Hi, we need a robot vacuum with laser (lidar) mapping that can also damp-mop, for people in flats with hard floors, rugs and low furniture. It sells under our own brand at about $350. A contract manufacturer will build 200,000 a year, and I want it to leave the factory at $125 or less without the dock. Returns come back to us, so aim for 1,000 running hours.

It has to turn round between chair legs 400 mm apart, get under furniture with 115 mm clear, and weigh no more than 4.2 kg. We need 2,200 Pa of suction, 50 W in total at full power from a 14.4 V lithium pack, and 75 minutes at that power. It should hold 400 ml of dust and 120 ml of water, drive at 0.25 m/s or faster, and cross 8 mm door bars when vacuuming. It must not fall down stairs, wedge itself under a sofa or drip while parked. If it touches something ahead, it should notice at under 5 N. The laser must be class 1 to IEC 60825-1.

Owners empty the dust and clear hair from the main brush without tools, and can change the battery with a screwdriver. It parks on our existing dock, which gives 24 V at 1.5 A through two sprung contacts. They are 91 mm apart between centres and meet the robot's underside 50 mm behind its front edge, 9 mm above the floor, with 2 mm of spring travel either way. The dock calls the robot with a 38 kHz infrared beacon.

---

**Round, and low enough with a scanner on top**

The 400 mm gap settles the plan. A D-shaped body would reach corners better, but at 355 mm wide with a square front its corners sweep a circle of about 500 mm. A round body of 355 mm, with the wheel axle 8 mm behind its middle, turns within 373 mm. A side brush reaching 85 mm from its shaft does the corners instead.

The lidar needs 37 mm from its base to the top of its guard. Over the dust bin, whose top is at 77 mm, that makes 114 mm, which leaves 1 mm under a 115 mm sofa and blocks the bin's lid. I put the lidar at the rear and sink it into the body, so the lid and panels are at 81 mm and the top at 101 mm. The blower goes underneath. Its volute is over 60 mm across, so upright on a floor at 25.5 mm it would pass the deck's underside at 74 mm. It lies flat.

The scanner looks out between four posts, through a slot from 81 to 91 mm. Its guard slides back 2 mm against a spring and trips a switch, so the robot can back out before it wedges. At 0.31 m/s, 3.8 kg carries 0.5 × 3.8 × 0.31² = 0.18 J, of which the light spring takes up little. The posts are therefore polycarbonate, and their stress at the stop must be worked out.

**Wheels that stay on the floor**

The robot weighs 37 N. Without the tank I estimate its centre of mass 11 mm ahead of the axle, and the caster touches 134 mm ahead. The brush takes 2.3 N at 47 mm ahead, the caster (37 × 11 - 2.3 × 47) / 134 = 2.2 N, and each wheel about 16 N. The battery sits between caster and brush to keep that balance.

Rigid wheels would hang in the air whenever the belly rode on a door bar. Each wheel therefore sits on an arm that drops 25 mm. The arm is also the gearbox, with the motor on its pivot. A spring pulls 20 N at 24 mm above the pivot, against a 55 mm arm, which gives 20 × 24 / 55 = 9 N at the tyre. That is less than 16 N, so on a flat floor the arms rest on their stops and the ride height is fixed. At full drop the arm trips a switch that stops the drives.

Rolling on carpet and dragging the wet cloth take about 7 N, or 0.12 N m a wheel. The tyre slips at roughly 0.8 × 16 × 0.035 = 0.45 N m. A brushed 370 motor with 0.02 N m at stall, through three spur stages of 64:1 at about 70%, gives 0.9 N m, so the tyre slips before the motor stalls. It runs at 85 rpm, or 0.31 m/s. Brushless motors would last longer, but for the factory price, which isn't costed yet, I use them only in the blower.

At 0.9 N m the last pinion carries 0.9 / 0.01925 = 47 N. In acetal its 13 teeth would see some 50 MPa, so that gear is sintered steel on a bronze bush. The first gear and the axle gear stay acetal. The axle runs in a sintered bush 8 mm in bore and 6 mm long. With the tyre overhung, the bush carries about 31 N from the robot's weight, or 0.65 MPa. The gearbox lid is glass-filled PBT, because nylon would swell in its close-fitting ABS case.

**Dirt, air and water**

The main roller is 38 mm across and works in a mouth 166 mm wide. Its frame hinges behind it and floats 1.7 mm down and 5 mm up, resting on the floor by its own weight. A ramp in front lifts it over door bars. Bristle drag is about 2.3 × 0.5 × 0.019 = 0.02 N m, and carpet adds to that. An RS-385 motor through 7.4:1 is rated for 0.05 N m at 1,100 rpm and gives about 0.3 N m at stall. The driven end runs in a sealed ball bearing. The side brush uses a small 310 motor through 30:1. At 0.1 N on each of three tufts, 85 mm out, it needs 0.026 N m, and 0.14 N m is there at stall.

The blower is a bought 30 W brushless unit rated at 2,200 Pa. That suction only reaches the floor if the removable bin seals, so 3 mm foam at its inlet and behind its filter is squeezed by just over a third. A sprung latch holds the bin down. The bin's inside section of 3,620 mm² times 144 mm is 0.52 l; filter and finger wells take 0.07 l.

A tank that drips by gravity would go on wetting the floor at the dock. A small peristaltic pump in the body draws from the tank and feeds two drip points instead. The tank's outlet valve opens at 20 mbar, while the water stands about 12 mm deep, or 1.2 mbar.

**Power, sensing and leads**

Eight 18650 cells, four in series and two in parallel, hold 14.4 × 5.2 = 75 Wh. One string would last only 45 minutes at 50 W. Two nickel-plated brass pads meet the dock, and two infrared receivers either side of a rib find its beacon.

The bumper moves 3.5 mm on two springs that give way at 2.3 N together and reach 3.5 N fully pressed. Two switches turned 45 degrees feel knocks from ahead and from the side. Four infrared sensors look down for stairs. One small board design serves these and the two that look ahead and to the right.

The main board lies flat in the front third, with sockets round its edge. Leads for blower, lidar and pump run back along the wheel covers, and the brush's lead bends as the brush floats.

**Making and opening it**

At 200,000 a year nearly all rigid plastic pieces are injection moulded, mostly in ABS. A 1 mm steel floor pan 343 mm across would weigh 0.73 kg against 0.29 kg for 3 mm of ABS, and would push the robot past 4.2 kg. Moulding asks for draft on tall walls and for leaning faces where mould halves shut on each other. The roller's core is the exception: its six T-slots run 158 mm, so I extrude and saw it. Gaskets are die-cut, and tyres are pressed rubber.

The chassis is filled from above with wheels, side brush drive, ducts, blower, lidar and main board. Then it is turned over for stair sensors, brush and battery, and the bottom cover closes it with five screws. Bumper, top cover, bin, lid and panels follow, then side brush and tank.

The bin lifts out under the lid. The brush guard unclips with two finger tabs, and the roller slides 5.2 mm sideways and drops out. The caster pulls out.

**Against the brief**

- Gap of 400 mm: met, 355 mm wide and 373 mm turning, bristles aside.
- Height: met, 101 mm under 115 mm.
- Mass: estimated at 3.8 kg against 4.2 kg; to be weighed.
- Suction: the blower's rating is just 2,200 Pa, so leaks leave less at the mouth; to be tested, and made up by a stronger blower.
- 14.4 V: met. 50 W: to be tested; the blower takes 30 W and the roller's motor up to 12 W, which leaves 8 W for all the rest. Lidar and pump take 3 W of that; the others must be added up.
- Running time: met with a new pack, 90 minutes against 75; the cells' maker must show 83% left after 1,000 hours, some 670 charges.
- Dust: met by gross volume, about 0.45 l; with room for the flap to open and the filter to breathe, to be tested.
- Water: estimated at 145 ml, to be tested.
- Speed: met, 0.31 m/s against 0.25.
- Door bars: to be tested. The caster's bowl, 7.5 mm up, meets an 8 mm bar before its roller does. Its rounded edge slopes 20 degrees there, so it should slide up the 0.5 mm at under 2 N of push. The roller then needs about 2.2 × tan 71.5° = 6.6 N, and the tyres slip at 0.8 × 32 = 26 N. From a standstill each wheel needs a grip of tan 39.5° = 0.82 at a square edge, more than that 0.8, so the tyres need grippier rubber. With the tank on, its floor is only 2.6 mm up and the cloth drags.
- Stairs: to be tested. All four sensors are in the front half, so the robot may only reverse over ground it has just covered.
- Wedging and dripping: to be tested.
- Touch: met by the springs straight ahead, 3.5 N against 5 N; at the bumper's ends, to be tested. An unbraked hit at full speed leaves most of its 0.18 J to the stops, so the controller must slow the robot to 0.05 m/s within 150 mm of anything in its path that the lidar or the sensor ahead sees; a wall beside it doesn't count. It then carries 0.5 × 3.8 × 0.05² = 0.005 J, half of the 2.9 N × 3.5 mm = 0.010 J that the springs take up. Things lower than the laser and off the middle go unseen, and are still hit at full speed. That stays open until sensors ahead on both sides are added.
- Laser: the unit is bought as class 1; its IEC 60825-1 report is still needed.
- 1,000 hours: to be tested. Brushed motors and the acetal axle gear, at about 40 MPa in a stall, are the doubts. Brush life must be had from the makers, and the gear's fatigue worked out.
- Tool-free cleaning: met.
- Battery: met with a screwdriver, but side brush, bumper strip and cover mean fifteen screws. I accept that for a plain underside.
- Dock: met by the pads' place, 91 mm apart, 50 mm behind the front edge and 9.2 mm up against 9 ± 2. The charger for 24 V and 1.5 A isn't drawn yet, and the receivers must be for 38 kHz.
- $125: not costed; the manufacturer has to quote. Brushed motors, one pinion for three motors, one sensor board used six times and one switch type used five times serve it.

With the empty tank on, I estimate that the centre of mass is only 6 mm ahead of the axle, and a full load of water brings it to about 2 mm. The caster then stays down only because the cloth holds up the rear. If it lifts on a worn cloth, weight must go forward.

design.py (build123d, millimetres) builds the pieces and their assembly, and ends with product, the parts list, where each made piece names the folder of its shop programs. Its other words: bodies: what moves as one, the first standing still; joins: how the copies of a body hold; joints: a tree, each at 0 in the pose drawn; after: joints that move first; holds_by: the pair that keeps a setting, or hand, or load; stops: copies that meet at the end of a range; couples: gears, screws, belts and cables; followers: pushed along until they touch; rolls: how it runs on the floor; springs: their two ends; cables: drawn only; order: each copy with the way it comes from, and how far; show: about six seconds of the product at work; comes_out: pulls right out; along: threaded on before the wire is fixed; bends: pressed aside as the other moves; yearly: how many are made in a year; spec: the ratings, loads, sizes and flows of such a product; turn: leaves its place by turning; aside: pushed off its place meanwhile; drives: what moves each axis. Part 1 of 5:

FILE: design.py
"""Lidar robot vacuum with mop. x to the robot's right, y forward, z up from the floor."""
import functools
import math

from build123d import *


DRAFT, CASE_DRAFT = 0.5, 1  # degrees, on every moulded wall over 3 high, and on small cases
CORNER, SMALL_CORNER = 1.2, 0.8  # inside radii between walls of 2 and more, and between thinner ones
SIDES = (1, -1)  # right, left
PILOT, CLEAR = 2.3, 3.2  # holes for 2.9 thread-forming screws
SMALL_PILOT, SMALL_CLEAR = 1.7, 2.5  # holes for 2.2 thread-forming screws
SLOT_PLAY = 0.2  # of two close holes one is a slot, so much longer each way toward the other
SWITCH_PILOT, SPOT_FACE = 1.5, 0.4  # for a 2.0 one; depth of a seat that lets a screw reach further

# Outer shell
RADIUS = 177.5
TOP = 81  # face of the lid and the panels
PANEL_R, PANEL_UNDER = 166, 78.8
DECK, DECK_UNDER, DECK_FRONT_R, DECK_SCREW_SEAT, SHELL_WALL = 77, 74, 161.5, 75.4, 3
TRIM_R = (165.5, 173.4)
SHELL_END, SHELL_FOOT = -13, 19  # where the rear wall ends in y and in z
END_RIDGE, END_BEVEL = (RADIUS - 0.2, RADIUS - 0.6 - SHELL_WALL), 20  # radii at foot and deck of the parting across the ends of rear wall and bumper; degrees of the bevel inside it
FRONT_SEAM, REAR_SEAM, SEAM = 81, -121.5, 0.6
GRILLE_Z, GRILLE_PITCH, GRILLE_SLOT, GRILLE_SLOTS, GRILLE_HALF = 46, 3.8, 1.8, 8, 111
GRILLE_OPEN = ((49, 73), (76, 99))  # the grooves go through between these x
BUTTON_Y, BUTTON_LONG, BUTTON_WIDE, KEY_YS, LAMP_Y = 116, 43, 20, (105, 127), 151
ROCKER_Z, ROCKER_LIFT, ROCKER_SWING, KEY_TRAVEL = 77.9, 0.9, 2.35, 0.55
FRONT_HOOKS = [(side * x, y, way) for side in SIDES for x, y, way in ((86, 88, -1), (45, 146, 1))]  # x, y, way of the barb
REAR_HOOKS = [(side * x, y, way) for side in SIDES for x, y, way in ((50, -147, -1), (80, -136, -1))]
REAR_PEG, DIP_X, DIP_LONG, DIP_DEEP = (63, -143), 48, 18, 2.8  # the dips take a fingertip under the lid's rear edge
MAGNET_R, MAGNET_THICK, LID_MAGNET, LID_MAGNET_ZS = 3, 2, (70, -108), (74.3, 77.5)
HOOK_CATCH = 70.5
TRIM_PEG_R, TRIM_PEGS, TRIM_HOLE = 170, (-78, -36, 36, 78), 2.6  # the rim locates the trim, and its pegs are glued in holes of ISO 273 coarse
HINGE_X, HINGE_Y, HINGE_Z, HINGE_WIDE, LID_FITTED, LID_OPEN = 110, FRONT_SEAM + 11.5, 75.3, 16, 65, 95
NECK_RS, NECK_TAIL, LUG_AT, LUG_ANGLE, LUG_R, LUG_LONG = (13.5, 18.5), 30, 16, -125, 2, 3.2  # the gooseneck, its wedge under the lid and its two stop lugs

# Turret and lidar
TURRET_Y, TURRET_R, TURRET_TOP, TURRET_SLOT, TURRET_CUT = -124, 40, 101, 91, 47
TURRET_POST_R, TURRET_POSTS = 36, (35, 145, 215, 325)
TURRET_RING, TURRET_BOSS_R, TURRET_TRAVEL, TURRET_SWITCH, TURRET_SWITCH_Z = (32.6, 39.3), 2.3, 2, (41.8, -135.5), 72
TURRET_SPRING_Y, TURRET_SPRING_Z = TURRET_Y - 35.5, 71.7
SMALL_SPRING_D, SMALL_SPRING_WIRE, SMALL_SPRING_LONG = 4, 0.35, 11  # behind the turret and the bin's latch
CAP_SHEET, CAP_R = 0.61, 38.7
LIDAR_Z, LIDAR_HEAD_R, BELT_Z, BELT_CORD, PULLEY_R, SCAN_Z = 64, 30, 70.5, 2, 5, 86
LIDAR_MOTOR = (-50, -106)
LIDAR_EARS = ((-34, -150), (52, -100), (-54, -87))

# Bumper
BUMPER_END, BUMPER_FOOT, BUMPER_BOSS, BUMPER_TRAVEL = -6, 16.5, 22.2, 3.5
STRIP_FOOT, STRIP_R, STRIP_SCREW_R = 14, 169, 174.2
STRIP_SCREWS = (0, 25, -25, 54, -54, 74, -74, 85.5, -85.5)  # degrees from the front toward the right
STRIP_RELIEF, STRIP_RELIEF_R = (59, 71.5), 172.6  # it is cut back between these bearings, beside the outer cliff sensors
GUIDE_X, GUIDE_Y, GUIDE_RAMP, BUMPER_PLAY = (166, 169), (-2, 4), 30, 2  # the pegs, the slant of their seats, and the float to each side
KNOCK_PADS = ((42, 171.2), (68, 172.2))  # degrees from the front, radius
WINDOW_BEARINGS, WINDOW_Z, WINDOW_LONG, WINDOW_HIGH = (0, 79.5), 47, 42, 17
RUB_SPAN = 66
BUMPER_SPRING_X, BUMPER_SPRING_Z, BUMPER_SPRING_Y, BUMPER_SPRING_D, BUMPER_SPRING_WIRE = 29, 28.7, (151, 169.5), 6, 0.4
BUMPER_SWITCH, BUMPER_SWITCH_TURN, FINGER_X = (75, 136.5), 45, (81, 88)
SWITCH_PITCH, SWITCH_THICK, SWITCH_TERMINALS, LEVER_HINGE, LEVER_LIFT = 6.5, 5.8, (-5.08, 0, 5.08), (-5.4, 5.3), 24  # detector switch
SWITCH_FREE, SWITCH_PRESSED = 9.9, 6.3  # the lever's tip from the holes: it closes at 9.1, and would bottom at 5.5

# Underside
BELLY, BELLY_FLAT_R, BELLY_R, COVER_WALL = 10, 128, 174.1, 3
COVER_TOP = BELLY + COVER_WALL
COVER_SCREWS = ((73, 117), (-73, 117), (128, -56), (-128, -56), (0, -97))
COVER_SCREW_SEAT = 21.1
TONGUE_X, NOSE_X, NOSE_Y, WING_Y, RAIL_Y = 108, 128, (-69, -62), -47, (-96, -72)
RAIL_WIDE, RAIL_LEAD, RAIL_ZS, RAIL_WINDOW = 4, 3, (13.7, 14.6, 16.15), 0.4  # heights of its underside, its lead-in's tip and its top; the window over it is so much larger
CLIFFS = ((17, 161), (-17, 161), (63.8, 163.5), (-63.8, 163.5))  # degrees from the front, radius
CLIFF_FLANGE, CLIFF_PEG, CLIFF_HOLE, SENSOR_BOARD, BEACON_HIGH = 21.4, (11.6, 2.4), 1.96, (19, 6.4, 1), 9.2
OPTIC_X, SEPTUM = 6.5, 1.6  # emitter and receiver from the middle of their board, and the wall between them
PAD_X, PAD_Y, PAD_SIZE, PAD_SHEET, PAD_FACE, PAD_SEAT, PAD_HALF = 45.5, 129, (21, 16), 0.46, 9.2, 12.5, 13
PAD_FRAME = (29, 23)
CASTER_Y, CASTER_SOCKET_R, CASTER_TRAIL, CASTER_R, CASTER_ROOF, CASTER_BOSS = 134, 23.5, 8, 11, 34, 39.5
CASTER_LIPS = 2.85  # the gap through which the roller's axle of 3 clicks into its seats
STEM_Z, STEM_GROOVE = 22.6, (4.2, 22.6, 24.6)  # the head's bearing face; the groove's diameter and its ends over that face
STEM_PROFILE = ((0, -1.2), (3, -1.2), (3.3, -0.9), (3.3, 0), (2.5, 0), (2.5, 25.8), (1.9, 26.8), (0, 26.8))  # r, z
WATER_Y, WATER_XS, SEAL_R, HOSE_Z = -86, (-47, 0, 47), 2.5, 19

FLOOR_UNDER, FLOOR, CHASSIS_R, CHASSIS_WALL = 22.5, 25.5, 171.5, 3.4
TOWERS = [(side * x, y) for side in SIDES for x, y in ((93, 126), (128, 88), (92, -30), (140, -72), (108, -112))]
WEBS = (((77, -63), (160, -63), 58), ((140, -63), (140, -72), 58), ((140, -72), (152.6, -78.5), 68), ((108, -112), (119.4, -123.8), 68), ((77, -30), (92, -30), 68), ((92, -30), (107, -30), 43),
        ((77, -13), (107, -13), 43), ((77, -13), (97, -13), 73.5), ((149.5, 10), (169.5, 10), 43), ((149.5, -24), (169.5, -24), 43), ((93, 126), (99, 134.3), 68), ((128, 88), (138.3, 95.4), 68), ((65, 107), (65, 113), 46))  # from, to, top; on both sides; the stepped one carries the leads to the rear
LEFT_WEBS = (((-128, 88), (-93, 126), 50), ((-69, 100), (-110.5, 107), 50), ((-108, -112), (-69, -157.6), 58))
WEB_STEP, WEB_CORNER = ((90, -13), (105.5, -13), 68), 1.6
WELL_X, WELL_Y, WELL_SLOPE = 75.5, (-76.5, 26.5), 36  # the sloping wall's face is z = y + WELL_SLOPE
BAY_X, BAY_Y, BAY_ROOF = 67.3, (67, 106), 52.1
BATTERY = (134, 37.6, 37.6)  # eight 18650 cells, 2 x 2 x 2
BOARD_Z, BOARD_X, BOARD_Y, BOARD_THICK = 60, 72, (68, 146), 1.6
BOARD_SCREWS = [(side * 56, y) for side in SIDES for y in (77, 117)]
KEY_BOARD_Z, KEY_BOARD_X, KEY_BOARD_Y, KEY_SCREW_X, KEY_HIGH = 69, 19, (92, 155), 14.5, 4.3
EYES = ((0, 162, 0, WINDOW_Z + 3.9), (160.5, 32, -90, WINDOW_Z))  # the sensor boards that look ahead and to the right: x, y, turn, z
BEACON_Z = EYES[0][3] - (SENSOR_BOARD[1] + BEACON_HIGH) / 2
REED, BIN_REED, BIN_MAGNET, TANK_MAGNET = (3.5, 14), (79.4, -8.3, 59.5), (67.3, -10.3, 65.5), (128, -92, 16.4)  # reed switches stand beside the bin and over the tank
FAN, FAN_Z, FAN_EAR_Z, FAN_EARS = (8, -124), (37, 55), 44, ((-37, -124), (53, -120))
DUCT_X, DUCT_ROOF, DUCT_TOP, DUCT_SILL, DUCT_EARS = 46, 36, 64, 31, ((-25, -123), (39.5, -123))
EXHAUST_X, EXHAUST_Y, EXHAUST_TOP, EXHAUST_EARS = (46.2, 74.4), -140, 57.5, ((54, -136), (68, -136))
PUMP, PUMP_EARS, PUMP_PORTS = (-88, -93), ((-88, -108), (-102, -79.5)), (-87, -93, -99)
SPEAKER, SPEAKER_R, SPEAKER_RIM = (147.5, 170), 14, 2.4  # behind the outer field of the grille: degrees from the front, radius
BATTERY_LEAD_Y, BATTERY_PLUG, BATTERY_PLUG_SIZE, BATTERY_WAY = 98, (-93, 72), (18, 10, 7.5), (-111, 90)  # the pack is unplugged under the floor, beside its bay
KEY_LOOP_X = 62  # the button board's lead lies in a loop out to here, so that it is plugged in with the top cover raised
SOCKET_Z = 3.6  # the mouths of the main board's sockets over its underside
SOCKETS = {**{name: (-BOARD_X, y) for name, y in (("battery", 74.5), ("left wheel", 88.5), ("left lift", 100), ("lidar", 110.5), ("pump", 121), ("left cliff", 130))},
           **{name: (BOARD_X, y) for name, y in (("side brush", 73.5), ("right wheel", 84.7), ("right lift", 95.9), ("blower", 106.3), ("speaker", 116.7), ("wall", 125.2), ("right cliff", 135))},
           **{name: (x, BOARD_Y[1]) for name, x in (("left bumper", -61.9), ("front left cliff", -53.5), ("left pad", -42), ("right pad", -31), ("ahead", -17), ("beacon", -6.5), ("front right cliff", 53.5), ("right bumper", 61.9))},
           **{name: (x, BOARD_Y[0]) for name, x in (("roller", -20), ("buttons", 4), ("turret", 20), ("tank", 28), ("bin", 36))}}

# Wheels
TYRE_R, TYRE_X, RIM_R, TREADS = 35, (111.5, 131.5), 30.5, 24
AXLE_Y, PIVOT_Z, ARM_X, ARM_SWING = -8, 44, 132.5, 28
WHEEL_STAGES = ((0.5, 10, 44), (0.6, 14, 48), (0.7, 13, 55))  # module, teeth of pinion and wheel
SHIFT = 0.3  # profile shift: plus on pinions, minus on wheels
PIN_GRIP, PIN_SEAT, PIN_BORE = 0.985, 1.02, 1.06  # radii for a 2 mm gear pin: pressed into the case, slipped into the lid, and in the gear that runs on it
PIN_FOOT, PIN_BOSS, GEAR_BUSH = 0.8, 2, (2, 4, 8)  # the wall under a pin; its boss rises so far into the gear, or stands out behind the case; the second gear's bush
GATE_RELIEF = 0.5  # the lids are sunk so much where the vestiges of the gears' gates pass
BUSH_LONG, ENCODER_MAGNET = 6, (17, 2.2, 2.9)  # the magnet: across, thick, and its distance from the motor
ARM_AXES = [sum(m * (a + b) / 2 for m, a, b in WHEEL_STAGES[:k]) for k in range(4)]  # motor, two gear pins, axle
ARM_TILT = math.degrees(math.asin((PIVOT_Z - TYRE_R) / ARM_AXES[3]))
PIVOT_Y = AXLE_Y + ARM_AXES[3] * math.cos(math.radians(ARM_TILT))
ARM_RS, ARM_DEEP, CASE_WALL, GEAR_FOOT, GEAR_WIDE, GEAR_GAP = (15.3, 22.5), 11, 1.8, 2.2, 4, 0.4
ARM_SCREWS = ((-10, 0), (40.5, 17), (40.5, -17))
MUDGUARD_RS, MUDGUARD_SPAN = (36, 37.6), (8, 38)  # about the axle, and degrees up from behind it
HORN_LEAN, HORN_HALF, SPRING_X, SPRING_Z, SPRING_REAR, SPRING_D, SPRING_WIRE = 15, 1.8, 139, 68, AXLE_Y - 32, 7, 0.9
HOUSING_X, HOUSING_Y, HOUSING_ROOF, HOUSING_WALL, HOUSING_R = (106, 150.5), (AXLE_Y - 40.5, AXLE_Y + 73.3), (63.5, 73.5), 2.2, 3.8
HOUSING_EARS = ((118, HOUSING_Y[1] + 4.7), (155.5, AXLE_Y - 6), (118, HOUSING_Y[0] - 5))
MOTOR_R, MOTOR_SCREW, WHEEL_MOTOR_LONG, SIDE_MOTOR_LONG, ENCODER_R = 12.2, 8.5, 30.8, 18.5, 11.5  # 370 and 310 cans

# Main brush
ROLLER_Y, ROLLER_R, ROLLER_X, CORE_R, ROW_SWEEP, ROWS = 39, 19, (-72, 86), 9.2, 3.8, 6
ROW_SLOT, CORE_BORE = ((2.6, 6.9), (1.4, 8.1)), 10.6  # half width and floor of the T-slot's head and of its neck
MOUTH_MID = sum(ROLLER_X) / 2
GUARD_X, GUARD_Y, GUARD_Z, MOUTH_HALF = 104, (1, 61), (6, 8.2), 83
MOUTH_Y, RAMP_Y, RAMP_ANGLE, NOSE_TOP = (24, 54), 54.5, 38, 12.4  # the guard's front rises as a ramp
LATCH_POCKET, LATCH_Y, LATCH_FLOOR, SKID_Y, WIRE_GROOVE = 18, (3.6, 10.6), (11.6, 13.4), 30.5, 1.04
WIRE_XS, LATCH_XS, SKID_XS, CATCH_XS = (MOUTH_MID - 27.5, MOUTH_MID + 27.5), (MOUTH_MID - 44, MOUTH_MID + 44), (-81, 97), (-50, 64)
FRAME_LEFT, FRAME_DECK, HOOD_R, LATCH_Z = -78.5, 19, 21.8, 28
CATCH_Z = (14.4, 16.6)  # the windows of the guard's front catches
FLOAT_Y, FLOAT_Z, FLOAT_X, FLOAT_SWING, TAB_XS = -10, 19.5, 66, (-2, 6), (-15, 85)
THROAT_HALF, THROAT_Y, THROAT_FLANGE = 33, (3, 20), 1.2
ROLLER_MODULE, ROLLER_TEETH = 0.6, (11, 44, 14, 40, 26)  # pinion, double gear, idler, drive gear
ROLLER_CASE_DEEP, ROLLER_GEAR_WIDE, ROLLER_MOTOR_LONG, ROLLER_MOTOR_SCREW = 13, 5, 37.8, 8  # a 385 can
SQUARE_DEEP, ROLLER_SHIFT, CAP_X = 5, 5.2, (91.1, 98.3)  # the square's reach past the frame's face, the roller's way out of it, and the bearing cap
HUB_BEARING = (12, 18, 4)  # 6701, at the driven end
ROLLER_CASE_SCREWS = ((-16.5, 17.5), (29, 2.7))  # from the roller's axis, rearward and up

# Side brush
SIDE_BRUSH, BRUSH_REACH, BRUSH_ARM, BRUSH_HUB_R, BRUSH_TURN, TUFT_Z = (110, 101), 85, 36, 13.5, 100, 5.1
SIDE_STAGES, SIDE_CASE_TOP, TUFT_SOCKET = ((0.5, 10, 56), (0.5, 10, 54)), 37.4, (2, 8)
SIDE_JOURNAL = 7.9  # nylon, with room to swell in its bush of 8

# Dust bin and water tank
BIN_X, BIN_Y, BIN_TOP, BIN_WALL = 74.6, (-72.9, 26.3), 74.6, 2.5
GASKET, BIN_SLOPE = 3, WELL_SLOPE + 4  # foam, squeezed by about a third at the inlet and behind the filter
FILTER, FILTER_Z, FILTER_DEEP = (96, 39), 50.5, 14
FLAP_Y, FLAP_HALF, FLAP_LONG, FLAP_OPEN = 21.6, 35.3, 30.5, 59.2
FLAP_Z = FLAP_Y + BIN_SLOPE + 3.5 + 1.75 * math.sqrt(2)
BOLT_HALF, BOLT_Y, BOLT_FOOT, BOLT_TRAVEL, BIN_LEDGE = 6, (24.3, 30.3, 42), 69.9, 2.6, 75.7  # the bin's latch: its nose, and both ends of its foot
TRAY_WALL, TRAY_TOP, TRAY_END = 1.4, DECK_UNDER + 0.6, BOLT_Y[2] + SMALL_SPRING_LONG + 0.04
TANK_R, TANK_FRONT, TANK_Z, TANK_WALL, TANK_NOTCH = 176, -71, (2.6, 4.4, 18.6), 1.8, (24, 54, -158)
PLUG_X, PLUG_Z = 33.5, 9.6
TANK_PLAY, VALVE, BREATHER = 5.6, (6, 2.2, 5.2), (-130, -84)  # the wings' distance from the tongue; the valve across, thick, and its height
CLOTH_THICK, TAPE_THICK, TAPE_YS = 3.4, 0.6, (-104, -140)


# Plane geometry

def polar(r, angle, at=(0, 0)):
    return at[0] + r * math.cos(math.radians(angle)), at[1] + r * math.sin(math.radians(angle))


def heading(a, b):
    return math.degrees(math.atan2(b[1] - a[1], b[0] - a[0]))


def apex(a, from_a, b, from_b):
    """The point at these distances from a and b, on the right of the way from a to b."""
    span = math.dist(a, b)
    return polar(from_a, heading(a, b) - math.degrees(math.acos((from_a ** 2 + span ** 2 - from_b ** 2) / (2 * from_a * span))), a)


def round_front(bearing, r, z=0):
    """A place on the rim, so many degrees from the front toward the right, with its y pointing outward."""
    return Rot(0, 0, -bearing) * Pos(0, r, z)


ROLLER_SPANS = [ROLLER_MODULE * (ROLLER_TEETH[a] + ROLLER_TEETH[a + 1]) / 2 for a in (0, 2, 3)]
ROLLER_MOTOR = polar(36.5, 106.5)  # places in the roller's gear case
ROLLER_DOUBLE = polar(ROLLER_SPANS[0], -33, ROLLER_MOTOR)
ROLLER_IDLER = apex((0, 0), ROLLER_SPANS[2], ROLLER_DOUBLE, ROLLER_SPANS[1])
SIDE_SPANS = [m * (a + b) / 2 for m, a, b in SIDE_STAGES]
SIDE_DOUBLE = polar(SIDE_SPANS[1], 200)  # places in the side brush's case
SIDE_MOTOR = polar(SIDE_SPANS[0], 235, SIDE_DOUBLE)
SIDE_EARS = [polar(18.5, angle, SIDE_DOUBLE) for angle in (96, -62)]
HORN_DOWN = math.radians(HORN_LEAN - ARM_SWING)
horn_back = lambda z: PIVOT_Y + (z - PIVOT_Z) * math.tan(HORN_DOWN) - HORN_HALF / math.cos(HORN_DOWN)  # the horn's rear face at full drop
LIFT_SWITCH = (HOUSING_X[1], horn_back(SPRING_Z) - SWITCH_PRESSED)
SPRING_FRONT = PIVOT_Y + (SPRING_Z - PIVOT_Z) * math.tan(math.radians(HORN_LEAN)) - 5


# Sketches

def disc(r, *places):
    with BuildSketch() as sketch:
        with Locations(*(places or [(0, 0)])):
            Circle(r)
    return sketch.sketch


def rect(x0, x1, y0, y1, r=0):
    with BuildSketch() as sketch:
        with Locations(((x0 + x1) / 2, (y0 + y1) / 2)):
            Rectangle(abs(x1 - x0), abs(y1 - y0))
        if r:
            fillet(sketch.vertices(), r)
    return sketch.sketch


def plate(long, wide, r=0, at=(0, 0)):
    return rect(at[0] - long / 2, at[0] + long / 2, at[1] - wide / 2, at[1] + wide / 2, r)


def oval(long, wide, at=(0, 0), turn=0):
    with BuildSketch() as sketch:
        with Locations(at):
            SlotOverall(long, wide, rotation=turn)
    return sketch.sketch


def bar(a, b, wide):
    return Pos(*a) * Rot(0, 0, heading(a, b)) * rect(0, math.dist(a, b), -wide / 2, wide / 2)


def hole_and_slot(d, hole, slot):
    """For two pins whose distance scatters: the hole places them, and the slot's flanks clock them."""
    return disc(d / 2, hole) + oval(d + 2 * SLOT_PLAY, d, slot, heading(hole, slot))


def hexagon(across, at=(0, 0)):
    with BuildSketch() as sketch:
        with Locations(at):
            RegularPolygon(across / 2, 6, major_radius=False)
    return sketch.sketch


def poly(*corners, r=0):
    """A closed outline. A corner [x, y] in a list is a point on an arc between its neighbours."""
    spots = [Vector(*corner) for corner in corners]
    edges = []
    for k, (here, after) in enumerate(zip(corners, corners[1:] + corners[:1])):
        if isinstance(here, list):
            edges.append(Edge.make_three_point_arc(spots[k - 1], spots[k], spots[(k + 1) % len(spots)]))
        elif not isinstance(after, list):
            edges.append(Edge.make_line(here, after))
    face = Face(Wire(edges))
    face = face if face.normal_at().Z > 0 else -face
    return Sketch([face.fillet_2d(r, face.vertices()) if r else face])


def belt(*circles):
    """The outline of a belt round circles (centre, radius), which are listed anticlockwise."""
    leave = [heading(a, b) - math.degrees(math.acos((ra - rb) / math.dist(a, b))) for (a, ra), (b, rb) in zip(circles, circles[1:] + circles[:1])]
    corners = []
    for (at, r), start, end in zip(circles, leave[-1:] + leave[:-1], leave):
        corners += [polar(r, start, at), list(polar(r, start + (end - start) % 360 / 2, at)), polar(r, end, at)]
    return poly(*corners)


def grown(sketch, by):
    with BuildSketch() as bigger:
        add(sketch)
        offset(amount=by, kind=Kind.INTERSECTION)
    return bigger.sketch


def teeth(module, count, shift=0.0):
    """Involute spur teeth of 20 degrees, thinned for backlash; one tooth points along x."""
    pressure = math.radians(20)
    pitch = module * count / 2
    base, tip, root = pitch * math.cos(pressure), pitch + module * (1 + shift - max(shift, 0) / 3), pitch - module * (1.25 - shift)
    involute = lambda angle: math.tan(angle) - angle
    half = lambda r: math.degrees((math.pi / 2 + 2 * shift * math.tan(pressure) - 0.2) / count + involute(pressure) - involute(math.acos(min(base / r, 1))))
    foot = base if base > root + 0.1 else root
    mid, corners = (foot + tip) / 2, []
    for k in range(count):
        flank = lambda way: [polar(r, 360 * k / count + way * half(r)) for r in (root, foot, mid, tip)]
        rising, falling = flank(-1), flank(1)
        corners += [*rising[foot == root:2], list(rising[2]), rising[3], falling[3], list(falling[2]), *falling[foot == root:2][::-1]]
    return poly(*corners)


def meshing(at, turn, count, other, other_count):
    """The turn at which a gear at other meshes with one of count teeth that stands at this turn."""
    line = heading(at, other)
    return line + 180 + 180 / other_count - (turn - line) * count / other_count


# Features

def drafted(sketch, z0, z1, draft=DRAFT, on=Plane.XY):
    """The sketch as it is at z0, carried to z1 and narrowing by the draft on its way."""
    solids = []
    for face in sketch.faces():
        solid = Solid.extrude(face.moved(Pos(0, 0, z0)), (0, 0, z1 - z0))
        if draft and abs(z1 - z0) > 3:
            solid = solid.draft([wall for wall in solid.faces() if abs(wall.normal_at().Z) < 0.01], Plane((0, 0, z0), z_dir=(0, 0, z1 - z0)), draft)
        solids.append(on.location * solid if isinstance(on, Plane) else on * solid)
    return solids[0] if len(solids) == 1 else Compound(solids)


def each(sketches, *sizes):
    return [solid for sketch in (sketches if isinstance(sketches, list) else [sketches]) for solid in drafted(sketch, *sizes).solids()]


def pad(sketches, z0, z1, draft=DRAFT, on=Plane.XY):
    add(each(sketches, z0, z1, draft, on))


def pocket(sketches, z0, z1, draft=DRAFT, on=Plane.XY):
    """Cuts from the mouth at z0 to the bottom at z1."""
    add(each(sketches, z0, z1, draft, on), mode=Mode.SUBTRACT)


def rounded(solid, mouth, r):
    """The solid with all its edges rounded, but for those at the height of its mouth."""
    return solid.solid().fillet(r, [edge for edge in solid.edges() if abs(edge.center().Z - mouth) > 0.01])


def cup(sketch, z0, z1, r=CORNER, draft=DRAFT):
    """The outside or the room of a cup, from its mouth at z0 to its rounded bottom at z1."""
    return rounded(drafted(sketch, z0, z1, draft), z0, r)


def inside_corners(piece, high):
    """The edges, higher than this, at which two walls meet in an inside corner."""
    normals = {edge: [] for edge in piece.edges() if edge.bounding_box().size.Z > high}
    for face in piece.faces():
        for edge in face.edges().filter_by(lambda edge: edge in normals):
            normals[edge].append(face.normal_at(edge @ 0.5))
    return [edge for edge, sides in normals.items() if sides[0].get_angle(sides[-1]) > 5 and edge.is_interior]


def level(piece, z):
    """The edges that lie at this height."""
    return piece.faces().filter_by(Plane.XY).filter_by_position(Axis.Z, z - 0.01, z + 0.01).edges()


def root(sketch, z0, z1, floor, r=CORNER):
    """A wall as drafted from z0 up to z1, from the height of a floor on, with the fillet in which it meets that floor."""
    slab = drafted(plate(500, 500), floor, z0 - 1, 0)
    wall = slab + drafted(sketch, z0, z1)
    feet = [edge for wire in wall.faces().filter_by(Plane.XY).sort_by(Axis.Z)[1].inner_wires() for edge in wire.edges()]
    return wall.fillet(r, feet) - slab


def turned(profile):
    """A profile of (r, z) revolved about z."""
    return Solid.revolve(Plane.XZ.location * profile.face(), 360, Axis.Z)


def lead_in(r, places, mouth, way, size=0.4):
    """Chamfers the mouths of bores that run up (1) or down (-1) from there."""
    cone = turned(poly((0, mouth), (r + size, mouth), (r, mouth + way * size), (0, mouth + way * size)))
    add([Pos(*at) * cone for at in places], mode=Mode.SUBTRACT)


def pilot(outline, wall, face, *clear):
    """A chamfered lip under a lid, which locates it in its case within 0.05."""
    lip = drafted(outline(wall + 0.05), face, face - 1.2)
    add((lip.chamfer(0.4, None, lip.edges().group_by(Axis.Z)[0]) - each([outline(wall + 1.25), *clear], face, face - 1.2)).solids())


def under_slope(height, half=200):
    """All that lies under the plane z = y + height."""
    return drafted(poly((-60, height - 60), (70, height - 60), (70, height + 70)), -half, half, 0, Plane.YZ)


def ribs(count, r0, r1, thick, turn=0):
    return [Rot(0, 0, turn + 360 * k / count) * rect(r0, r1, -thick / 2, thick / 2) for k in range(count)]


def both(x, y):
    return [(side * x, y) for side in SIDES]


def mirrored(sketch):
    return [sketch, sketch.mirror(Plane.YZ)]


def around(at, places):
    return [(at[0] + x, at[1] + y) for x, y in places]


# Shell

def rim_wall(foot, inner):
    """The section of rear wall and bumper: skirt, rounded shoulder, seat for the trim, and the deck in to a radius."""
    return turned(poly((RADIUS, foot), (RADIUS - 0.7, 75.5), [RADIUS - 1.3, 78.7], (RADIUS - 3, TOP), (TRIM_R[1] + 0.15, TOP), (TRIM_R[1] + 0.1, DECK),
                       (inner, DECK), (inner, DECK_UNDER), (RADIUS - 0.7 - SHELL_WALL, DECK_UNDER), (RADIUS - SHELL_WALL, foot)))


def under_skin(depth):
    """What lies deeper than this under the rear wall's face."""
    return turned(poly((0, 3), (RADIUS + 0.2 - depth, 3), (RADIUS - 0.7 - depth, 75.5), (0, 75.5)))


def end_bevels(foot, end, way):
    """Inside the parting, which leans 3.5 degrees across each end of a wall that runs forward (1) or rearward (-1), a bevel gives draft toward the core."""
    high, rise = DECK_UNDER - foot, way * math.tan(math.radians(END_BEVEL))
    low_x, top_x = (math.sqrt(r ** 2 - end ** 2) for r in END_RIDGE)
    section = Pos(low_x, end, foot) * poly((1, -rise), (-4, 4 * rise), (-4, -rise)).face()
    add(mirrored(Solid.extrude(section, (top_x - low_x, way * high * math.tan(math.radians(DRAFT)), high))), mode=Mode.SUBTRACT)


def grille_field(more=0):
    return drafted(oval(2 * GRILLE_HALF + 20 + 2 * more, 36 + 2 * more, (0, GRILLE_Z)), 110, RADIUS + 20, 0, Plane.XZ)


def trim_pegs(way):
    return [polar(TRIM_PEG_R, way * 90 + angle) for angle in TRIM_PEGS]


def turret_posts(y=0):
    return [polar(TURRET_POST_R, angle, (0, y)) for angle in TURRET_POSTS]


def latch_room(more=0, r=0):
    """For the foot of the bin's latch, and for its spring."""
    heel, tail = BOLT_Y[1:]
    half = BOLT_HALF + 4.2 + more
    return rect(-half, half, heel - 0.05 - more, tail + BOLT_TRAVEL + 0.1 + more, r) + rect(-2.2 - more, 2.2 + more, tail, TRAY_END + more)


def make_top_cover():
    """Deck and rear wall in one, with the grille."""
    heights = [(k - (GRILLE_SLOTS - 1) / 2) * GRILLE_PITCH for k in range(GRILLE_SLOTS)]
    halves = [GRILLE_HALF - 16 + math.sqrt(16 ** 2 - z ** 2) for z in heights]
    hooks, wide = FRONT_HOOKS + REAR_HOOKS, HINGE_WIDE + 0.6
    lug_fitted, lug_open = (polar(LUG_AT, 180 - LUG_ANGLE - turn, (HINGE_Y, HINGE_Z)) for turn in (LID_FITTED, LID_OPEN))
    with BuildPart() as cover:
        add(rim_wall(SHELL_FOOT, 0) & drafted(rect(-200, 200, -200, SHELL_END), SHELL_FOOT, TOP + 1))
        end_bevels(SHELL_FOOT, SHELL_END, -1)
        pad(disc(DECK_FRONT_R), DECK_UNDER, DECK)
        add(grille_field() - under_skin(0.4), mode=Mode.SUBTRACT)
        add([drafted(plate(2 * half, GRILLE_SLOT, at=(0, GRILLE_Z + z)), 110, 200, 0, Plane.XZ) - under_skin(1.4) for z, half in zip(heights, halves)], mode=Mode.SUBTRACT)
        pocket([rect(*xs, GRILLE_Z + z - GRILLE_SLOT / 2, GRILLE_Z + z + GRILLE_SLOT / 2) for z in heights for xs in GRILLE_OPEN], 110, 200, 0, Plane.XZ)
        # under the lid and the panels
        pad([plate(10, 5.6, at=(x, y + way * 0.2)) for x, y, way in hooks], DECK_UNDER, HOOK_CATCH)
        pad([plate(wide + 11, 10, at=at) for at in both(HINGE_X, HINGE_Y)], DECK_UNDER, HINGE_Z - 4.2)
        pad([plate(wide + 2 * LUG_LONG, 6, at=at) for at in both(HINGE_X, lug_open[0])], DECK_UNDER, lug_open[1] + LUG_R + 0.02)  # the lid's stops
        pad([plate(2.2, 24, at=(x + side * (wide / 2 + 4.4), y - 8)) for x, y in both(HINGE_X, HINGE_Y) for side in SIDES], DECK_UNDER, HINGE_Z - 4.2)  # they tie the stops to the saddles
        pad(disc(2.5, *both(KEY_SCREW_X, BUTTON_Y)), DECK_UNDER, KEY_BOARD_Z + BOARD_THICK)
        pad([rect(-140, -80, -82, -80.2), rect(80, 140, -82, -80.2)], DECK_UNDER, DECK_UNDER - 2)
        pad(disc(MAGNET_R + 1.5, *both(*LID_MAGNET)), DECK_UNDER, LID_MAGNET_ZS[0] - 1.5)
        seat = TURRET_SPRING_Y - SMALL_SPRING_LONG
        pad(rect(-3.7, 3.7, seat - 1.5, seat + 3.5) - rect(-2.2, 2.2, seat, seat + 4), DECK_UNDER, TURRET_SPRING_Z - 2.2)  # seat of the turret's spring
        outer, inner = switch_pins(*TURRET_SWITCH)
        pad(disc(2.2, outer, inner), DECK_UNDER, TURRET_SWITCH_Z)
        pad(disc(0.95, inner), TURRET_SWITCH_Z, TURRET_SWITCH_Z - 3)
        pocket(disc(SWITCH_PILOT / 2, outer), TURRET_SWITCH_Z, DECK, 0)
        through = [plate(6.4, 2.2, at=(x, y - way * 0.45)) for x, y, way in hooks]
        through += [rect(-WELL_X, WELL_X, *WELL_Y, 5), disc(LIDAR_HEAD_R + 1, (0, TURRET_Y)), oval(BUTTON_LONG - 6, BUTTON_WIDE - 6, (0, BUTTON_Y), 90), disc(2.2, (0, LAMP_Y))]
        through += [rect(x - wide / 2, x + wide / 2, y - NECK_TAIL - 0.8, y + 6) + plate(wide + 2 * LUG_LONG, 2 * LUG_R + 0.6, at=(x, lug_fitted[0])) for x, y in both(HINGE_X, HINGE_Y)]
        through += [oval(2 * TURRET_BOSS_R + TURRET_TRAVEL + 0.1, 2 * TURRET_BOSS_R + 0.2, (x, y - TURRET_TRAVEL / 2), 90) for x, y in turret_posts(TURRET_Y)]
        through += [rect(30, 39.3, TURRET_Y - 4, TURRET_Y + 1.3), rect(-3.3, 3.3, TURRET_Y - 38, TURRET_Y - 30), rect(-1.6, 1.6, TURRET_Y - 42.8, TURRET_Y - 37)]  # for the turret's two fingers
        through += [rect(-BOLT_HALF - 0.15, BOLT_HALF + 0.15, WELL_Y[1] - 1, BOLT_Y[2] - 2 + BOLT_TRAVEL), disc(0.95, *both(*REAR_PEG))]
        pocket(through + [disc(CLEAR / 2, *TOWERS), disc(TRIM_HOLE / 2, *trim_pegs(-1))], DECK, lug_open[1], 0)
        pocket(poly((WELL_Y[0], DECK_UNDER + 0.5), (WELL_Y[0], DECK), (WELL_Y[0] - 2.1, DECK)), -FILTER[0] / 2 - 5, FILTER[0] / 2 + 5, 0, Plane.YZ)  # ramp for the filter's gasket
        pocket(disc(MAGNET_R + 0.05, *both(*LID_MAGNET)), DECK, LID_MAGNET_ZS[0])
        pocket(disc(3.2, *TOWERS), DECK, DECK_SCREW_SEAT)
        pocket(latch_room(TRAY_WALL + 0.05) - latch_room(-0.05, SMALL_CORNER), DECK_UNDER, TRAY_TOP)  # groove for the latch's tray
        pocket(disc(SMALL_PILOT / 2, *both(KEY_SCREW_X, BUTTON_Y)), KEY_BOARD_Z, DECK - 0.9, 0)
        for x, y in both(HINGE_X, HINGE_Y):
            pocket(oval(10, 3.9, (y, HINGE_Z + 3.05), 90), x - wide / 2 - 3.5, x + wide / 2 + 3.5, 0, Plane.YZ)  # saddle of the lid's trunnions
    return cover.part


def snap_hooks(hooks):
    """They bend by 0.6; a blade under the panel's edge prises them out, to reach the deck's screws."""
    section = ((-0.6, PANEL_UNDER), (-0.5, HOOK_CATCH - 2.2), (0.3, HOOK_CATCH - 2.2), (1.25, HOOK_CATCH - 0.5), (1.25, HOOK_CATCH - 0.25), (1.05, HOOK_CATCH - 0.03), (0.6, HOOK_CATCH - 0.03), (0.6, PANEL_UNDER))
    for x, y, way in hooks:
        pad(poly(*[(y + way * u, z) for u, z in section]), x - 3, x + 3, 0, Plane.YZ)


def lamp_outline(more=0):
    """The wireless indicator, a quarter fan."""
    return grown(poly((0, LAMP_Y - 3), (3.4, LAMP_Y + 1.4), [0, LAMP_Y + 2.6], (-3.4, LAMP_Y + 1.4)), 0.3 + more)


def make_front_panel():
    with BuildPart() as panel:
        pad(disc(PANEL_R) & rect(-200, 200, FRONT_SEAM + SEAM / 2, 200), PANEL_UNDER, TOP)
        pocket(oval(BUTTON_LONG + 0.5, BUTTON_WIDE + 0.5, (0, BUTTON_Y), 90), TOP, PANEL_UNDER)
        chamfer(panel.edges().group_by(Axis.Z)[-1], 0.4)
        pocket(lamp_outline(0.05), TOP, PANEL_UNDER)
        pad([rect(-80, 80, 84, 85.4), *mirrored(rect(34, 80, 108, 109.4)), *mirrored(rect(14, 36, 150, 151.4)), *mirrored(rect(56, 78, 132, 133.4))], PANEL_UNDER, DECK)
        pad([plate(5, 1.4, at=at) for way in SIDES for at in both(BUTTON_WIDE / 2 + 4, BUTTON_Y + way * 1.6)], PANEL_UNDER, DECK)  # saddles of the rocker
        pad([plate(2, 3.6, at=(x + side * (HINGE_WIDE / 2 + 2), y)) for x, y in both(HINGE_X, HINGE_Y) for side in SIDES], PANEL_UNDER, HINGE_Z + 1.95)  # they close the saddles of the lid
        snap_hooks(FRONT_HOOKS)
    return panel.part


def make_rear_panel():
    """Two fields beside the turret, joined by the ring round it; they dip under the lid's free edge, where it is lifted."""
    edge = REAR_SEAM - SEAM / 2
    across = lambda section, r, inner: [drafted(section, side * inner, side * 130, 0, Plane.YZ) & drafted(disc(r), DECK, TOP, 0) for side in SIDES]
    with BuildPart() as panel:
        pad(((disc(PANEL_R) & rect(-200, 200, -200, edge)) + (disc(TURRET_CUT - SEAM, (0, TURRET_Y)) & rect(-60, 60, TURRET_Y - 20, 0))) - disc(TURRET_R + 1.5, (0, TURRET_Y)) - rect(-16, 16, -200, TURRET_Y), PANEL_UNDER, TOP)
        add(across(poly((edge - 13, PANEL_UNDER), (edge - 5, DECK), (edge, DECK), (edge, PANEL_UNDER)), PANEL_R - 0.7, DIP_X - 2))
        add(across(poly((edge - DIP_LONG, TOP), (edge + 0.1, TOP - DIP_DEEP), (edge + 0.1, TOP)), PANEL_R - 2, DIP_X), mode=Mode.SUBTRACT)
        pad(disc(0.9, *both(*REAR_PEG)), PANEL_UNDER, DECK - 1.1)
        pad(mirrored(rect(34, 35.4, -159, -150)), PANEL_UNDER, DECK)
        snap_hooks(REAR_HOOKS)
    return panel.part


def make_lid():
    """Hinged at the front seam; two pairs of magnets keep it shut with about 5 N."""
    front, rear = FRONT_SEAM - SEAM / 2, REAR_SEAM + SEAM / 2
    with BuildPart() as lid:
        pad((disc(PANEL_R) & rect(-200, 200, rear, front)) - disc(TURRET_CUT, (0, TURRET_Y)), PANEL_UNDER, TOP)
        chamfer(lid.edges().group_by(Axis.Z)[-1], 0.4)
        for y, way in ((front, -1), (rear, 1)):  # room to swing, and a hold for the finger
            pocket(poly((y, PANEL_UNDER), (y + way, PANEL_UNDER), (y, PANEL_UNDER + 1)), -200, 200, 0, Plane.YZ)
        # a thicker field with seats that locate the hinges, ribs that lie on the deck, and the magnets' cups
        seats = [rect(x - HINGE_WIDE / 2 - 0.1, x + HINGE_WIDE / 2 + 0.1, y - NECK_TAIL - 0.1, y) for x, y in both(HINGE_X, HINGE_Y)]
        pad((disc(PANEL_R - 4) & rect(-200, 200, REAR_SEAM + 3, FRONT_SEAM - 2)) - disc(TURRET_CUT + 3, (0, TURRET_Y)) - seats, PANEL_UNDER, PANEL_UNDER - 0.8)
        pad([rect(-96, 96, 74, 75.4), rect(-135, 135, 56, 57.4), *mirrored(rect(10, 152, 34, 35.4)), *mirrored(rect(82, 83.4, -100, 75)), *mirrored(rect(124, 125.4, -90, 75)), *mirrored(rect(82, 150, -50, -48.6))], PANEL_UNDER, DECK)
        pad(disc(MAGNET_R + 1.3, *both(*LID_MAGNET)), PANEL_UNDER, DECK)
        pocket(disc(MAGNET_R + 0.05, *both(*LID_MAGNET)), DECK, LID_MAGNET_ZS[1] + MAGNET_THICK)
    return lid.part


def make_lid_hinge():
    """A gooseneck about its trunnions, whose lugs meet the deck from below."""
    (inner, outer), under = NECK_RS, PANEL_UNDER - HINGE_Z
    neck = (disc(outer) - disc(inner)) & poly((0, 0), polar(36, LUG_ANGLE - 9), (30, -30), (30, under), (0, under))
    wedge = poly((15, under), (16, -5), (NECK_TAIL, under - 1.5), (NECK_TAIL, under)) - poly((18, under - 1.5), (18, -2), (26, under - 1.5), r=0.5)
    outline = neck + wedge + Rot(0, 0, -LID_OPEN) * rect(0, inner + 2, -2.5, 2.5) + disc(2.8)
    with BuildPart() as hinge:
        for side in SIDES:
            pad(outline, 0, side * HINGE_WIDE / 2, CASE_DRAFT)
            pad(disc(1.8), side * HINGE_WIDE / 2, side * (HINGE_WIDE / 2 + 3.5), 0.7)
            pad(disc(LUG_R, polar(LUG_AT, LUG_ANGLE)), side * HINGE_WIDE / 2, side * (HINGE_WIDE / 2 + LUG_LONG), 0.7)
    return hinge.part


def trim(way, end):
    """A rose-gold arc that falls inward under the panels' edge."""
    with BuildPart() as arc:
        add(turned(poly((TRIM_R[0], DECK), (TRIM_R[1], DECK), (TRIM_R[1] - 0.05, TOP - 0.2), (TRIM_R[1] - 0.9, TOP - 0.2), [171.3, 79.2], (169.8, DECK + 1.4), (TRIM_R[0], DECK + 1.4))))
        pocket(rect(-200, 200, end, -way * 200), DECK, TOP, 0)
        pad(disc(1, *trim_pegs(way)), DECK, DECK - 2.2)
    return arc.part


def make_front_trim():
    return trim(1, BUMPER_END)


def make_rear_trim():
    return trim(-1, SHELL_END)


def make_button_pad():
    """A rocker over two keys, whose springs centre it; its trunnions lie between deck and panel."""
    with BuildPart() as keys:
        pad(oval(BUTTON_LONG, BUTTON_WIDE, (0, BUTTON_Y), 90), DECK + ROCKER_LIFT, TOP)
        chamfer(keys.edges().group_by(Axis.Z)[-1], 0.4)
        pocket(oval(BUTTON_LONG - 3.2, BUTTON_WIDE - 3.2, (0, BUTTON_Y), 90), DECK + ROCKER_LIFT, TOP - 1.6)
        for side in SIDES:
            pad(disc(0.8, (BUTTON_Y, ROCKER_Z)), side * (BUTTON_WIDE / 2 - 1), side * (BUTTON_WIDE / 2 + 7), 0, Plane.YZ)
        pad(disc(1.5, *[(0, y) for y in KEY_YS]), TOP - 1.6, KEY_BOARD_Z + BOARD_THICK + KEY_HIGH)
    return keys.part


def make_light_guide():
    with BuildPart() as guide:
        pad(disc(5, (0, LAMP_Y)), DECK, PANEL_UNDER)
        pad(lamp_outline(), PANEL_UNDER, TOP)
        pad(disc(2, (0, LAMP_Y)), DECK, KEY_BOARD_Z + 4)
    return guide.part


# Turret

def make_turret_base():
    """A dark ring with the four posts between which the laser looks out. Low furniture pushes it back along slots in the deck, onto a switch."""
    inner, outer = TURRET_RING
    back = TURRET_SPRING_Y - TURRET_Y
    post = turned(poly((0, TOP), (3.1, TOP), (2.5, TOP + 1.2), (2.15, TURRET_TOP - 2.6), (0, TURRET_TOP - 2.6)))
    with BuildPart() as base:
        pad(disc(outer) - disc(inner), DECK, TOP, CASE_DRAFT)
        add([Pos(*at) * post for at in turret_posts()])
        # bosses that run in the deck, and fingers for the switch and the spring
        pad(disc(TURRET_BOSS_R, *turret_posts()), DECK, DECK_UNDER - 0.1)
        pocket(disc(SMALL_PILOT / 2 + 0.05, *turret_posts()), DECK_UNDER - 0.1, TOP, CASE_DRAFT)
        face = TURRET_SWITCH[1] + SWITCH_FREE - TURRET_Y
        pad([rect(35.5, 39, face, face + 2.6), rect(-3, 3, back, back + 2.5)], DECK, TURRET_SPRING_Z - 2.9)
        pad(rect(-1.3, 1.3, back - 7, back + 1), TURRET_SPRING_Z - 0.8, TURRET_SPRING_Z + 0.8)
    return base.part


def make_small_spring():
    return coil(SMALL_SPRING_D, SMALL_SPRING_WIRE, SMALL_SPRING_LONG)

def make_turret_guard():
    with BuildPart() as guard:
        pad(disc(TURRET_R), TURRET_SLOT, TURRET_TOP - 0.1, CASE_DRAFT)
        pocket(disc(TURRET_R - 1.6), TURRET_SLOT, TURRET_TOP - 2.6, CASE_DRAFT)
        pocket(disc(CAP_R + 0.1), TURRET_TOP, TURRET_TOP - CAP_SHEET)
        pad(disc(3.4, *turret_posts()) - disc(2.25, *turret_posts()), TURRET_TOP - 2.6, TURRET_TOP - 4.6)
    return guard.part


def make_turret_cap():
    with BuildPart() as cap:
        pad(disc(CAP_R), 0, CAP_SHEET)
    return cap.part


# Bumper

def strip_screws():
    return [polar(STRIP_SCREW_R, 90 - bearing) for bearing in STRIP_SCREWS]


def window_plane(bearing):
    """Its z points outward, through a window of the bumper."""
    return round_front(bearing, RADIUS - 3.2, WINDOW_Z) * Rot(-90, 0, 0)


def bumper_switch(side):
    """It looks outward, so that it feels a knock on its own flank as well as one from ahead."""
    return Pos(side * BUMPER_SWITCH[0], BUMPER_SWITCH[1]) * Rot(0, 0, -side * BUMPER_SWITCH_TURN)


def guide_outline(x0, x1, rear, gap=0):
    """The right peg or its notch. The slanted front centres the bumper, and turns a knock from the side into travel rearward."""
    front = lambda x: GUIDE_Y[1] + gap + (x - sum(GUIDE_X) / 2) * math.tan(math.radians(GUIDE_RAMP))
    return poly((x0, rear), (x1, rear), (x1, front(x1)), (x0, front(x0)))


def guide_notches(gap):
    return mirrored(guide_outline(GUIDE_X[0] - BUMPER_PLAY - gap, RADIUS, GUIDE_Y[0] - BUMPER_TRAVEL - 0.8, gap))


def make_bumper():
    with BuildPart() as bumper:
        add(rim_wall(BUMPER_FOOT, TRIM_R[0]) & drafted(rect(-200, 200, BUMPER_END, 200), BUMPER_FOOT, TOP + 1))
        end_bevels(BUMPER_FOOT, BUMPER_END, 1)
        pad(disc(2.3, *strip_screws()), BUMPER_BOSS, BUMPER_FOOT)
        pocket(disc(SMALL_PILOT / 2, *strip_screws()), BUMPER_FOOT, BUMPER_BOSS, 0)
        pocket(disc(TRIM_HOLE / 2, *trim_pegs(1)), DECK, DECK_UNDER)
        for bearing in WINDOW_BEARINGS:  # cut straight ahead and straight to the right
            pocket(oval(WINDOW_LONG, WINDOW_HIGH), -8, 8, 0, window_plane(bearing) * Rot(0, 90 * round(bearing / 90) - bearing, 0))
        # spring seats and the fingers that work the switches
        within = under_skin(1.5)
        seats = disc(3.3, *both(BUMPER_SPRING_X, BUMPER_SPRING_Z))
        add([solid & within for solid in each(seats, -BUMPER_SPRING_Y[1], -RADIUS, 0, Plane.XZ)])
        pad(disc(2.2, *both(BUMPER_SPRING_X, BUMPER_SPRING_Z)), -BUMPER_SPRING_Y[1], 5 - BUMPER_SPRING_Y[1], DRAFT, Plane.XZ)
        for side in SIDES:
            finger = drafted(rect(side * FINGER_X[0], side * FINGER_X[1], FLOOR + 1.3, FLOOR + 4.5), -BUMPER_SWITCH[1], -160, -DRAFT, Plane.XZ)
            add(finger & within & drafted(bumper_switch(side) * rect(-40, 40, SWITCH_FREE, 60), FLOOR, TOP, 0))
    return bumper.part


def make_bumper_strip():
    """Its two pegs lie in their seats under the push of the bumper's springs."""
    with BuildPart() as strip:
        pad((disc(RADIUS) - disc(STRIP_R)) & rect(-200, 200, BUMPER_END, 200), STRIP_FOOT, BUMPER_FOOT)
        chamfer([edge for edge in strip.edges().group_by(Axis.Z)[0].filter_by(GeomType.CIRCLE) if edge.radius > RADIUS - 1], 0.6)
        pad(mirrored(poly((GUIDE_X[0] - 0.5, GUIDE_Y[0] - 1), (STRIP_R + 1, BUMPER_END), (STRIP_R + 1, GUIDE_Y[1] + 6), (GUIDE_X[0] - 0.5, GUIDE_Y[1] + 1))), STRIP_FOOT, BUMPER_FOOT)  # their feet stand in from the strip
        pocket(disc(STRIP_SCREW_R + SEAM / 2) - disc(STRIP_SCREW_R - SEAM / 2), STRIP_FOOT, STRIP_FOOT + 0.3)  # a seam runs from screw to screw
        pocket(mirrored(poly((0, 0), *[polar(200, 90 - bearing) for bearing in STRIP_RELIEF]) & disc(STRIP_RELIEF_R)), STRIP_FOOT, BUMPER_FOOT)
        pad(mirrored(guide_outline(*GUIDE_X, GUIDE_Y[0])), FLOOR, BUMPER_FOOT, -DRAFT)
        pocket(disc(SMALL_CLEAR / 2, *strip_screws()), STRIP_FOOT, BUMPER_FOOT)
        pocket(disc(2.25, *strip_screws()), STRIP_FOOT, STRIP_FOOT + 1.4)
    return strip.part


def make_rub_strip():
    low, high = BUMPER_FOOT + 1, BUMPER_FOOT + 5.5
    with BuildPart() as strip:
        add(turned(poly((RADIUS, low), (RADIUS + 1.1, low), [RADIUS + 1.05, low + 2.5], (RADIUS + 0.6, high), (RADIUS - 0.05, high))))
        pocket(rect(-200, 200, -200, polar(RADIUS, RUB_SPAN)[0]), low, high, 0)
    return strip.part


def make_sensor_window():
    """Dark, but clear to infrared; its face follows the bumper."""
    with BuildPart() as window:
        pad(oval(WINDOW_LONG - 0.1, WINDOW_HIGH - 0.1), 0, 3)
        add(drafted(disc(RADIUS - 0.6, (0, 3.2 - RADIUS)), -WINDOW_HIGH, WINDOW_HIGH, 0, Plane.XZ), mode=Mode.INTERSECT)
    return window.part


def coil(outer, wire, long):
    with BuildPart() as spring:
        pad(disc(outer / 2) - disc(outer / 2 - wire), 0, long, 0)
    return spring.part


def make_bumper_spring():
    return coil(BUMPER_SPRING_D, BUMPER_SPRING_WIRE, BUMPER_SPRING_Y[1] - BUMPER_SPRING_Y[0])


# Underside

def belly_z(r):
    return BELLY + (r - BELLY_FLAT_R) * (SHELL_FOOT - BELLY) / (BELLY_R - BELLY_FLAT_R)


def dish(lift):
    """All above the underside's flat and the cone round it, lifted."""
    return turned(poly((0, BELLY + lift), (BELLY_FLAT_R, BELLY + lift), (190, belly_z(190) + lift), (190, 30), (0, 30)))


def tongue_edge(more=0):
    """The right edge of the tongue that hangs between the wings of the tank."""
    return (TONGUE_X + more, -100), [TONGUE_X - 5.5 + more, -127], (TONGUE_X - 23 + more, -152), (TONGUE_X - 58 + more, -190)


@functools.cache
def belly(lift):
    """All above the outer face of the bottom cover; with a lift, all that lies that far inside it."""
    wing = poly((NOSE_X - 7, WING_Y), (NOSE_X - 7, NOSE_Y[1]), (NOSE_X, NOSE_Y[1]), (NOSE_X, NOSE_Y[0]), (TONGUE_X, NOSE_Y[0]), *tongue_edge(), (200, -190), (200, WING_Y))
    with BuildPart() as room:
        add(dish(lift))
        pocket(mirrored(grown(wing, lift) if lift else wing), BELLY - 1, SHELL_FOOT + lift)
        add(Pos(*SIDE_BRUSH, lift) * turned(poly((0, 5), (39, 5), (39, BELLY - 0.2), (19, 14.5), (0, 14.5))), mode=Mode.SUBTRACT)
        pad([plate(32 - 1.5 * lift, 26 - 1.5 * lift, 4.5 - lift, at) for at in both(PAD_X, PAD_Y)], 20, PAD_SEAT - COVER_WALL + lift, 1)
    return room.part


def cliff_outline(more=0):
    return rect(-14.5 - more, 14.5 + more, -5.3 - more, 20, 8 + more) & rect(-14.5 - more, 14.5 + more, -20, 4.9 + more, 1 + more)


def front_outline(more=0):
    """The body's front half is set back by the bumper's travel."""
    return disc(CHASSIS_R + more, (0, -BUMPER_TRAVEL))


def plan_outline(more=0):
    return (front_outline(more) & rect(-200, 200, SHELL_END - 1, 200)) + (disc(BELLY_R - 0.2 + more) & rect(-200, 200, -200, SHELL_END - 1))


def make_bottom_cover():
    cliffs = lambda more: [round_front(*place) * cliff_outline(more) for place in CLIFFS]
    drips = [(x, WATER_Y) for x in WATER_XS]
    with BuildPart() as cover:
        add(belly(0) - belly(COVER_WALL))
        # screw cups, collars, the posts under the brush frame's trunnions, and ribs
        inside = each([disc(5, *COVER_SCREWS), disc(CASTER_SOCKET_R + 1.8, (0, CASTER_Y))], FLOOR_UNDER, BELLY, -DRAFT, Plane.XY)
        inside += each(cliffs(1.3), CLIFF_FLANGE, BELLY, -DRAFT, Plane.XY)
        inside += each([plate(2.4, 8, at=at) for at in both(FLOAT_X + 2, FLOAT_Y)], FLOAT_Z - 2.65, BELLY, -DRAFT, Plane.XY)
        inside += each([rect(-100, 100, y, y + 1.4) for y in (-24, -48, -72)] + [rect(x - 0.7, x + 0.7, -72, -23) for x in (-99, -50, 0, 50, 99)], 16, BELLY, -DRAFT, Plane.XY)
        add([solid & belly(1) for solid in inside])
        add(drafted(plan_outline(0.3), 30, 0), mode=Mode.INTERSECT)
        for side in SIDES:
            pocket(rect(side * (TONGUE_X + 0.1), side * (TONGUE_X + RAIL_WIDE + RAIL_WINDOW), RAIL_Y[0] - RAIL_WINDOW, RAIL_Y[1] + RAIL_WINDOW), SHELL_FOOT + COVER_WALL, SHELL_FOOT - 0.1)
            rail = poly((RAIL_Y[0], RAIL_ZS[0]), (RAIL_Y[1], RAIL_ZS[0]), (RAIL_Y[1], RAIL_ZS[2]), (RAIL_Y[0] + RAIL_LEAD, RAIL_ZS[2]), (RAIL_Y[0], RAIL_ZS[1]))  # the tank's, with a lead-in
            pad(rail, side * (TONGUE_X - 1), side * (TONGUE_X + RAIL_WIDE), 0, Plane.YZ)
        room = [oval(13, 9.5, (x, y - BUMPER_TRAVEL / 2), 90) for x, y in strip_screws() if abs(x) > 120]  # for the bumper's bosses
        pocket(room + guide_notches(0.4), FLOOR_UNDER, BELLY, -DRAFT)
        wheel = poly((109, -42), (134.7, -42), (134.7, AXLE_Y - 19.5), (148, AXLE_Y - 19.5), (148, 46), (109, 46), r=1.5)
        pocket([*mirrored(wheel), rect(-GUARD_X - 0.8, GUARD_X + 0.8, GUARD_Y[0] - 0.8, GUARD_Y[1] + 1.8, 1)], FLOOR_UNDER, BELLY - 1, -DRAFT)
        pocket([disc(CASTER_SOCKET_R, (0, CASTER_Y)), disc(BRUSH_HUB_R + 0.8, SIDE_BRUSH), *cliffs(0.1)], FLOOR_UNDER, BELLY - 1, -DRAFT)
        pocket([plate(PAD_SIZE[0] + 0.8, PAD_SIZE[1] + 0.3, at=at) for at in both(PAD_X, PAD_Y)], BELLY - 1, PAD_SEAT, 0)
        pocket([disc(1.2, (81, 91)), disc(SEAL_R + 0.15, *drips), disc(CLEAR / 2, *COVER_SCREWS)], BELLY - 1, FLOOR_UNDER, 0)
        pocket(disc(3.3, *COVER_SCREWS), BELLY - 1, COVER_SCREW_SEAT)
        lead_in(SEAL_R + 0.15, drips, COVER_TOP, -1)
        pocket(disc(16.8, SIDE_BRUSH) - disc(15.8, SIDE_BRUSH), 14, 15.1)
        pocket([plate(*PAD_FRAME, 3, at) - plate(PAD_FRAME[0] - 1.4, PAD_FRAME[1] - 1.4, 2.3, at) for at in both(PAD_X, PAD_Y)], BELLY - 1, PAD_SEAT - COVER_WALL + 0.5)  # a seam frames each pad
        pocket(plate(100, 50, 3, (0, -32)), BELLY, BELLY + 0.3)  # field for the rating label
    return cover.part


def make_cliff_window():
    """A dark cup whose foot follows the underside; the sensor's board lies in its mouth, the hood's wall parts it in two, and two pegs hold it under the chassis."""
    long, wide, thick = SENSOR_BOARD
    foot = lambda lift: Pos(0, -CLIFFS[0][1], 0) * dish(lift + 0.3)
    with BuildPart() as window:
        add(drafted(cliff_outline(), CLIFF_FLANGE, 15) & foot(0))
        pad(cliff_outline(1.2), CLIFF_FLANGE, FLOOR_UNDER)
        add(drafted(plate(long - 1.6, wide + 0.2, 1), FLOOR_UNDER, 15) & foot(1.3), mode=Mode.SUBTRACT)
        pocket(plate(long + 0.2, wide + 0.2), FLOOR_UNDER, FLOOR_UNDER - thick)
        pocket(plate(SEPTUM + 0.2, wide + 0.2), FLOOR_UNDER, 15, 0)
        pad(disc(1, *both(*CLIFF_PEG)), FLOOR_UNDER, FLOOR - 0.3)
        chamfer(window.edges().group_by(Axis.Z)[-1], 0.3)
    return window.part


def make_sensor_hood():
    """Opaque, on the face of a sensor board: a chamber each for emitter and receiver, opened toward the middle, and a wall that reaches through the window."""
    long, wide = SENSOR_BOARD[0] - 1.8, SENSOR_BOARD[1]
    chamber = poly((OPTIC_X - 1.05, 0), (OPTIC_X + 1.05, 0), (OPTIC_X + 1, 2.4), (OPTIC_X - 1.8, 2.4), (OPTIC_X - 1.05, 1.4))
    with BuildPart() as hood:
        pad(plate(long, wide, 1.1), 0, 2.4)
        pad(plate(SEPTUM, wide), 2.4, 4.6)
        pocket(mirrored(chamber), -2, 2, 0, Plane.XZ)
        pocket(plate(2 * OPTIC_X - 4.6, wide - 2), 0, 1.2)  # room for the resistors and the wires' ends
    return hood.part
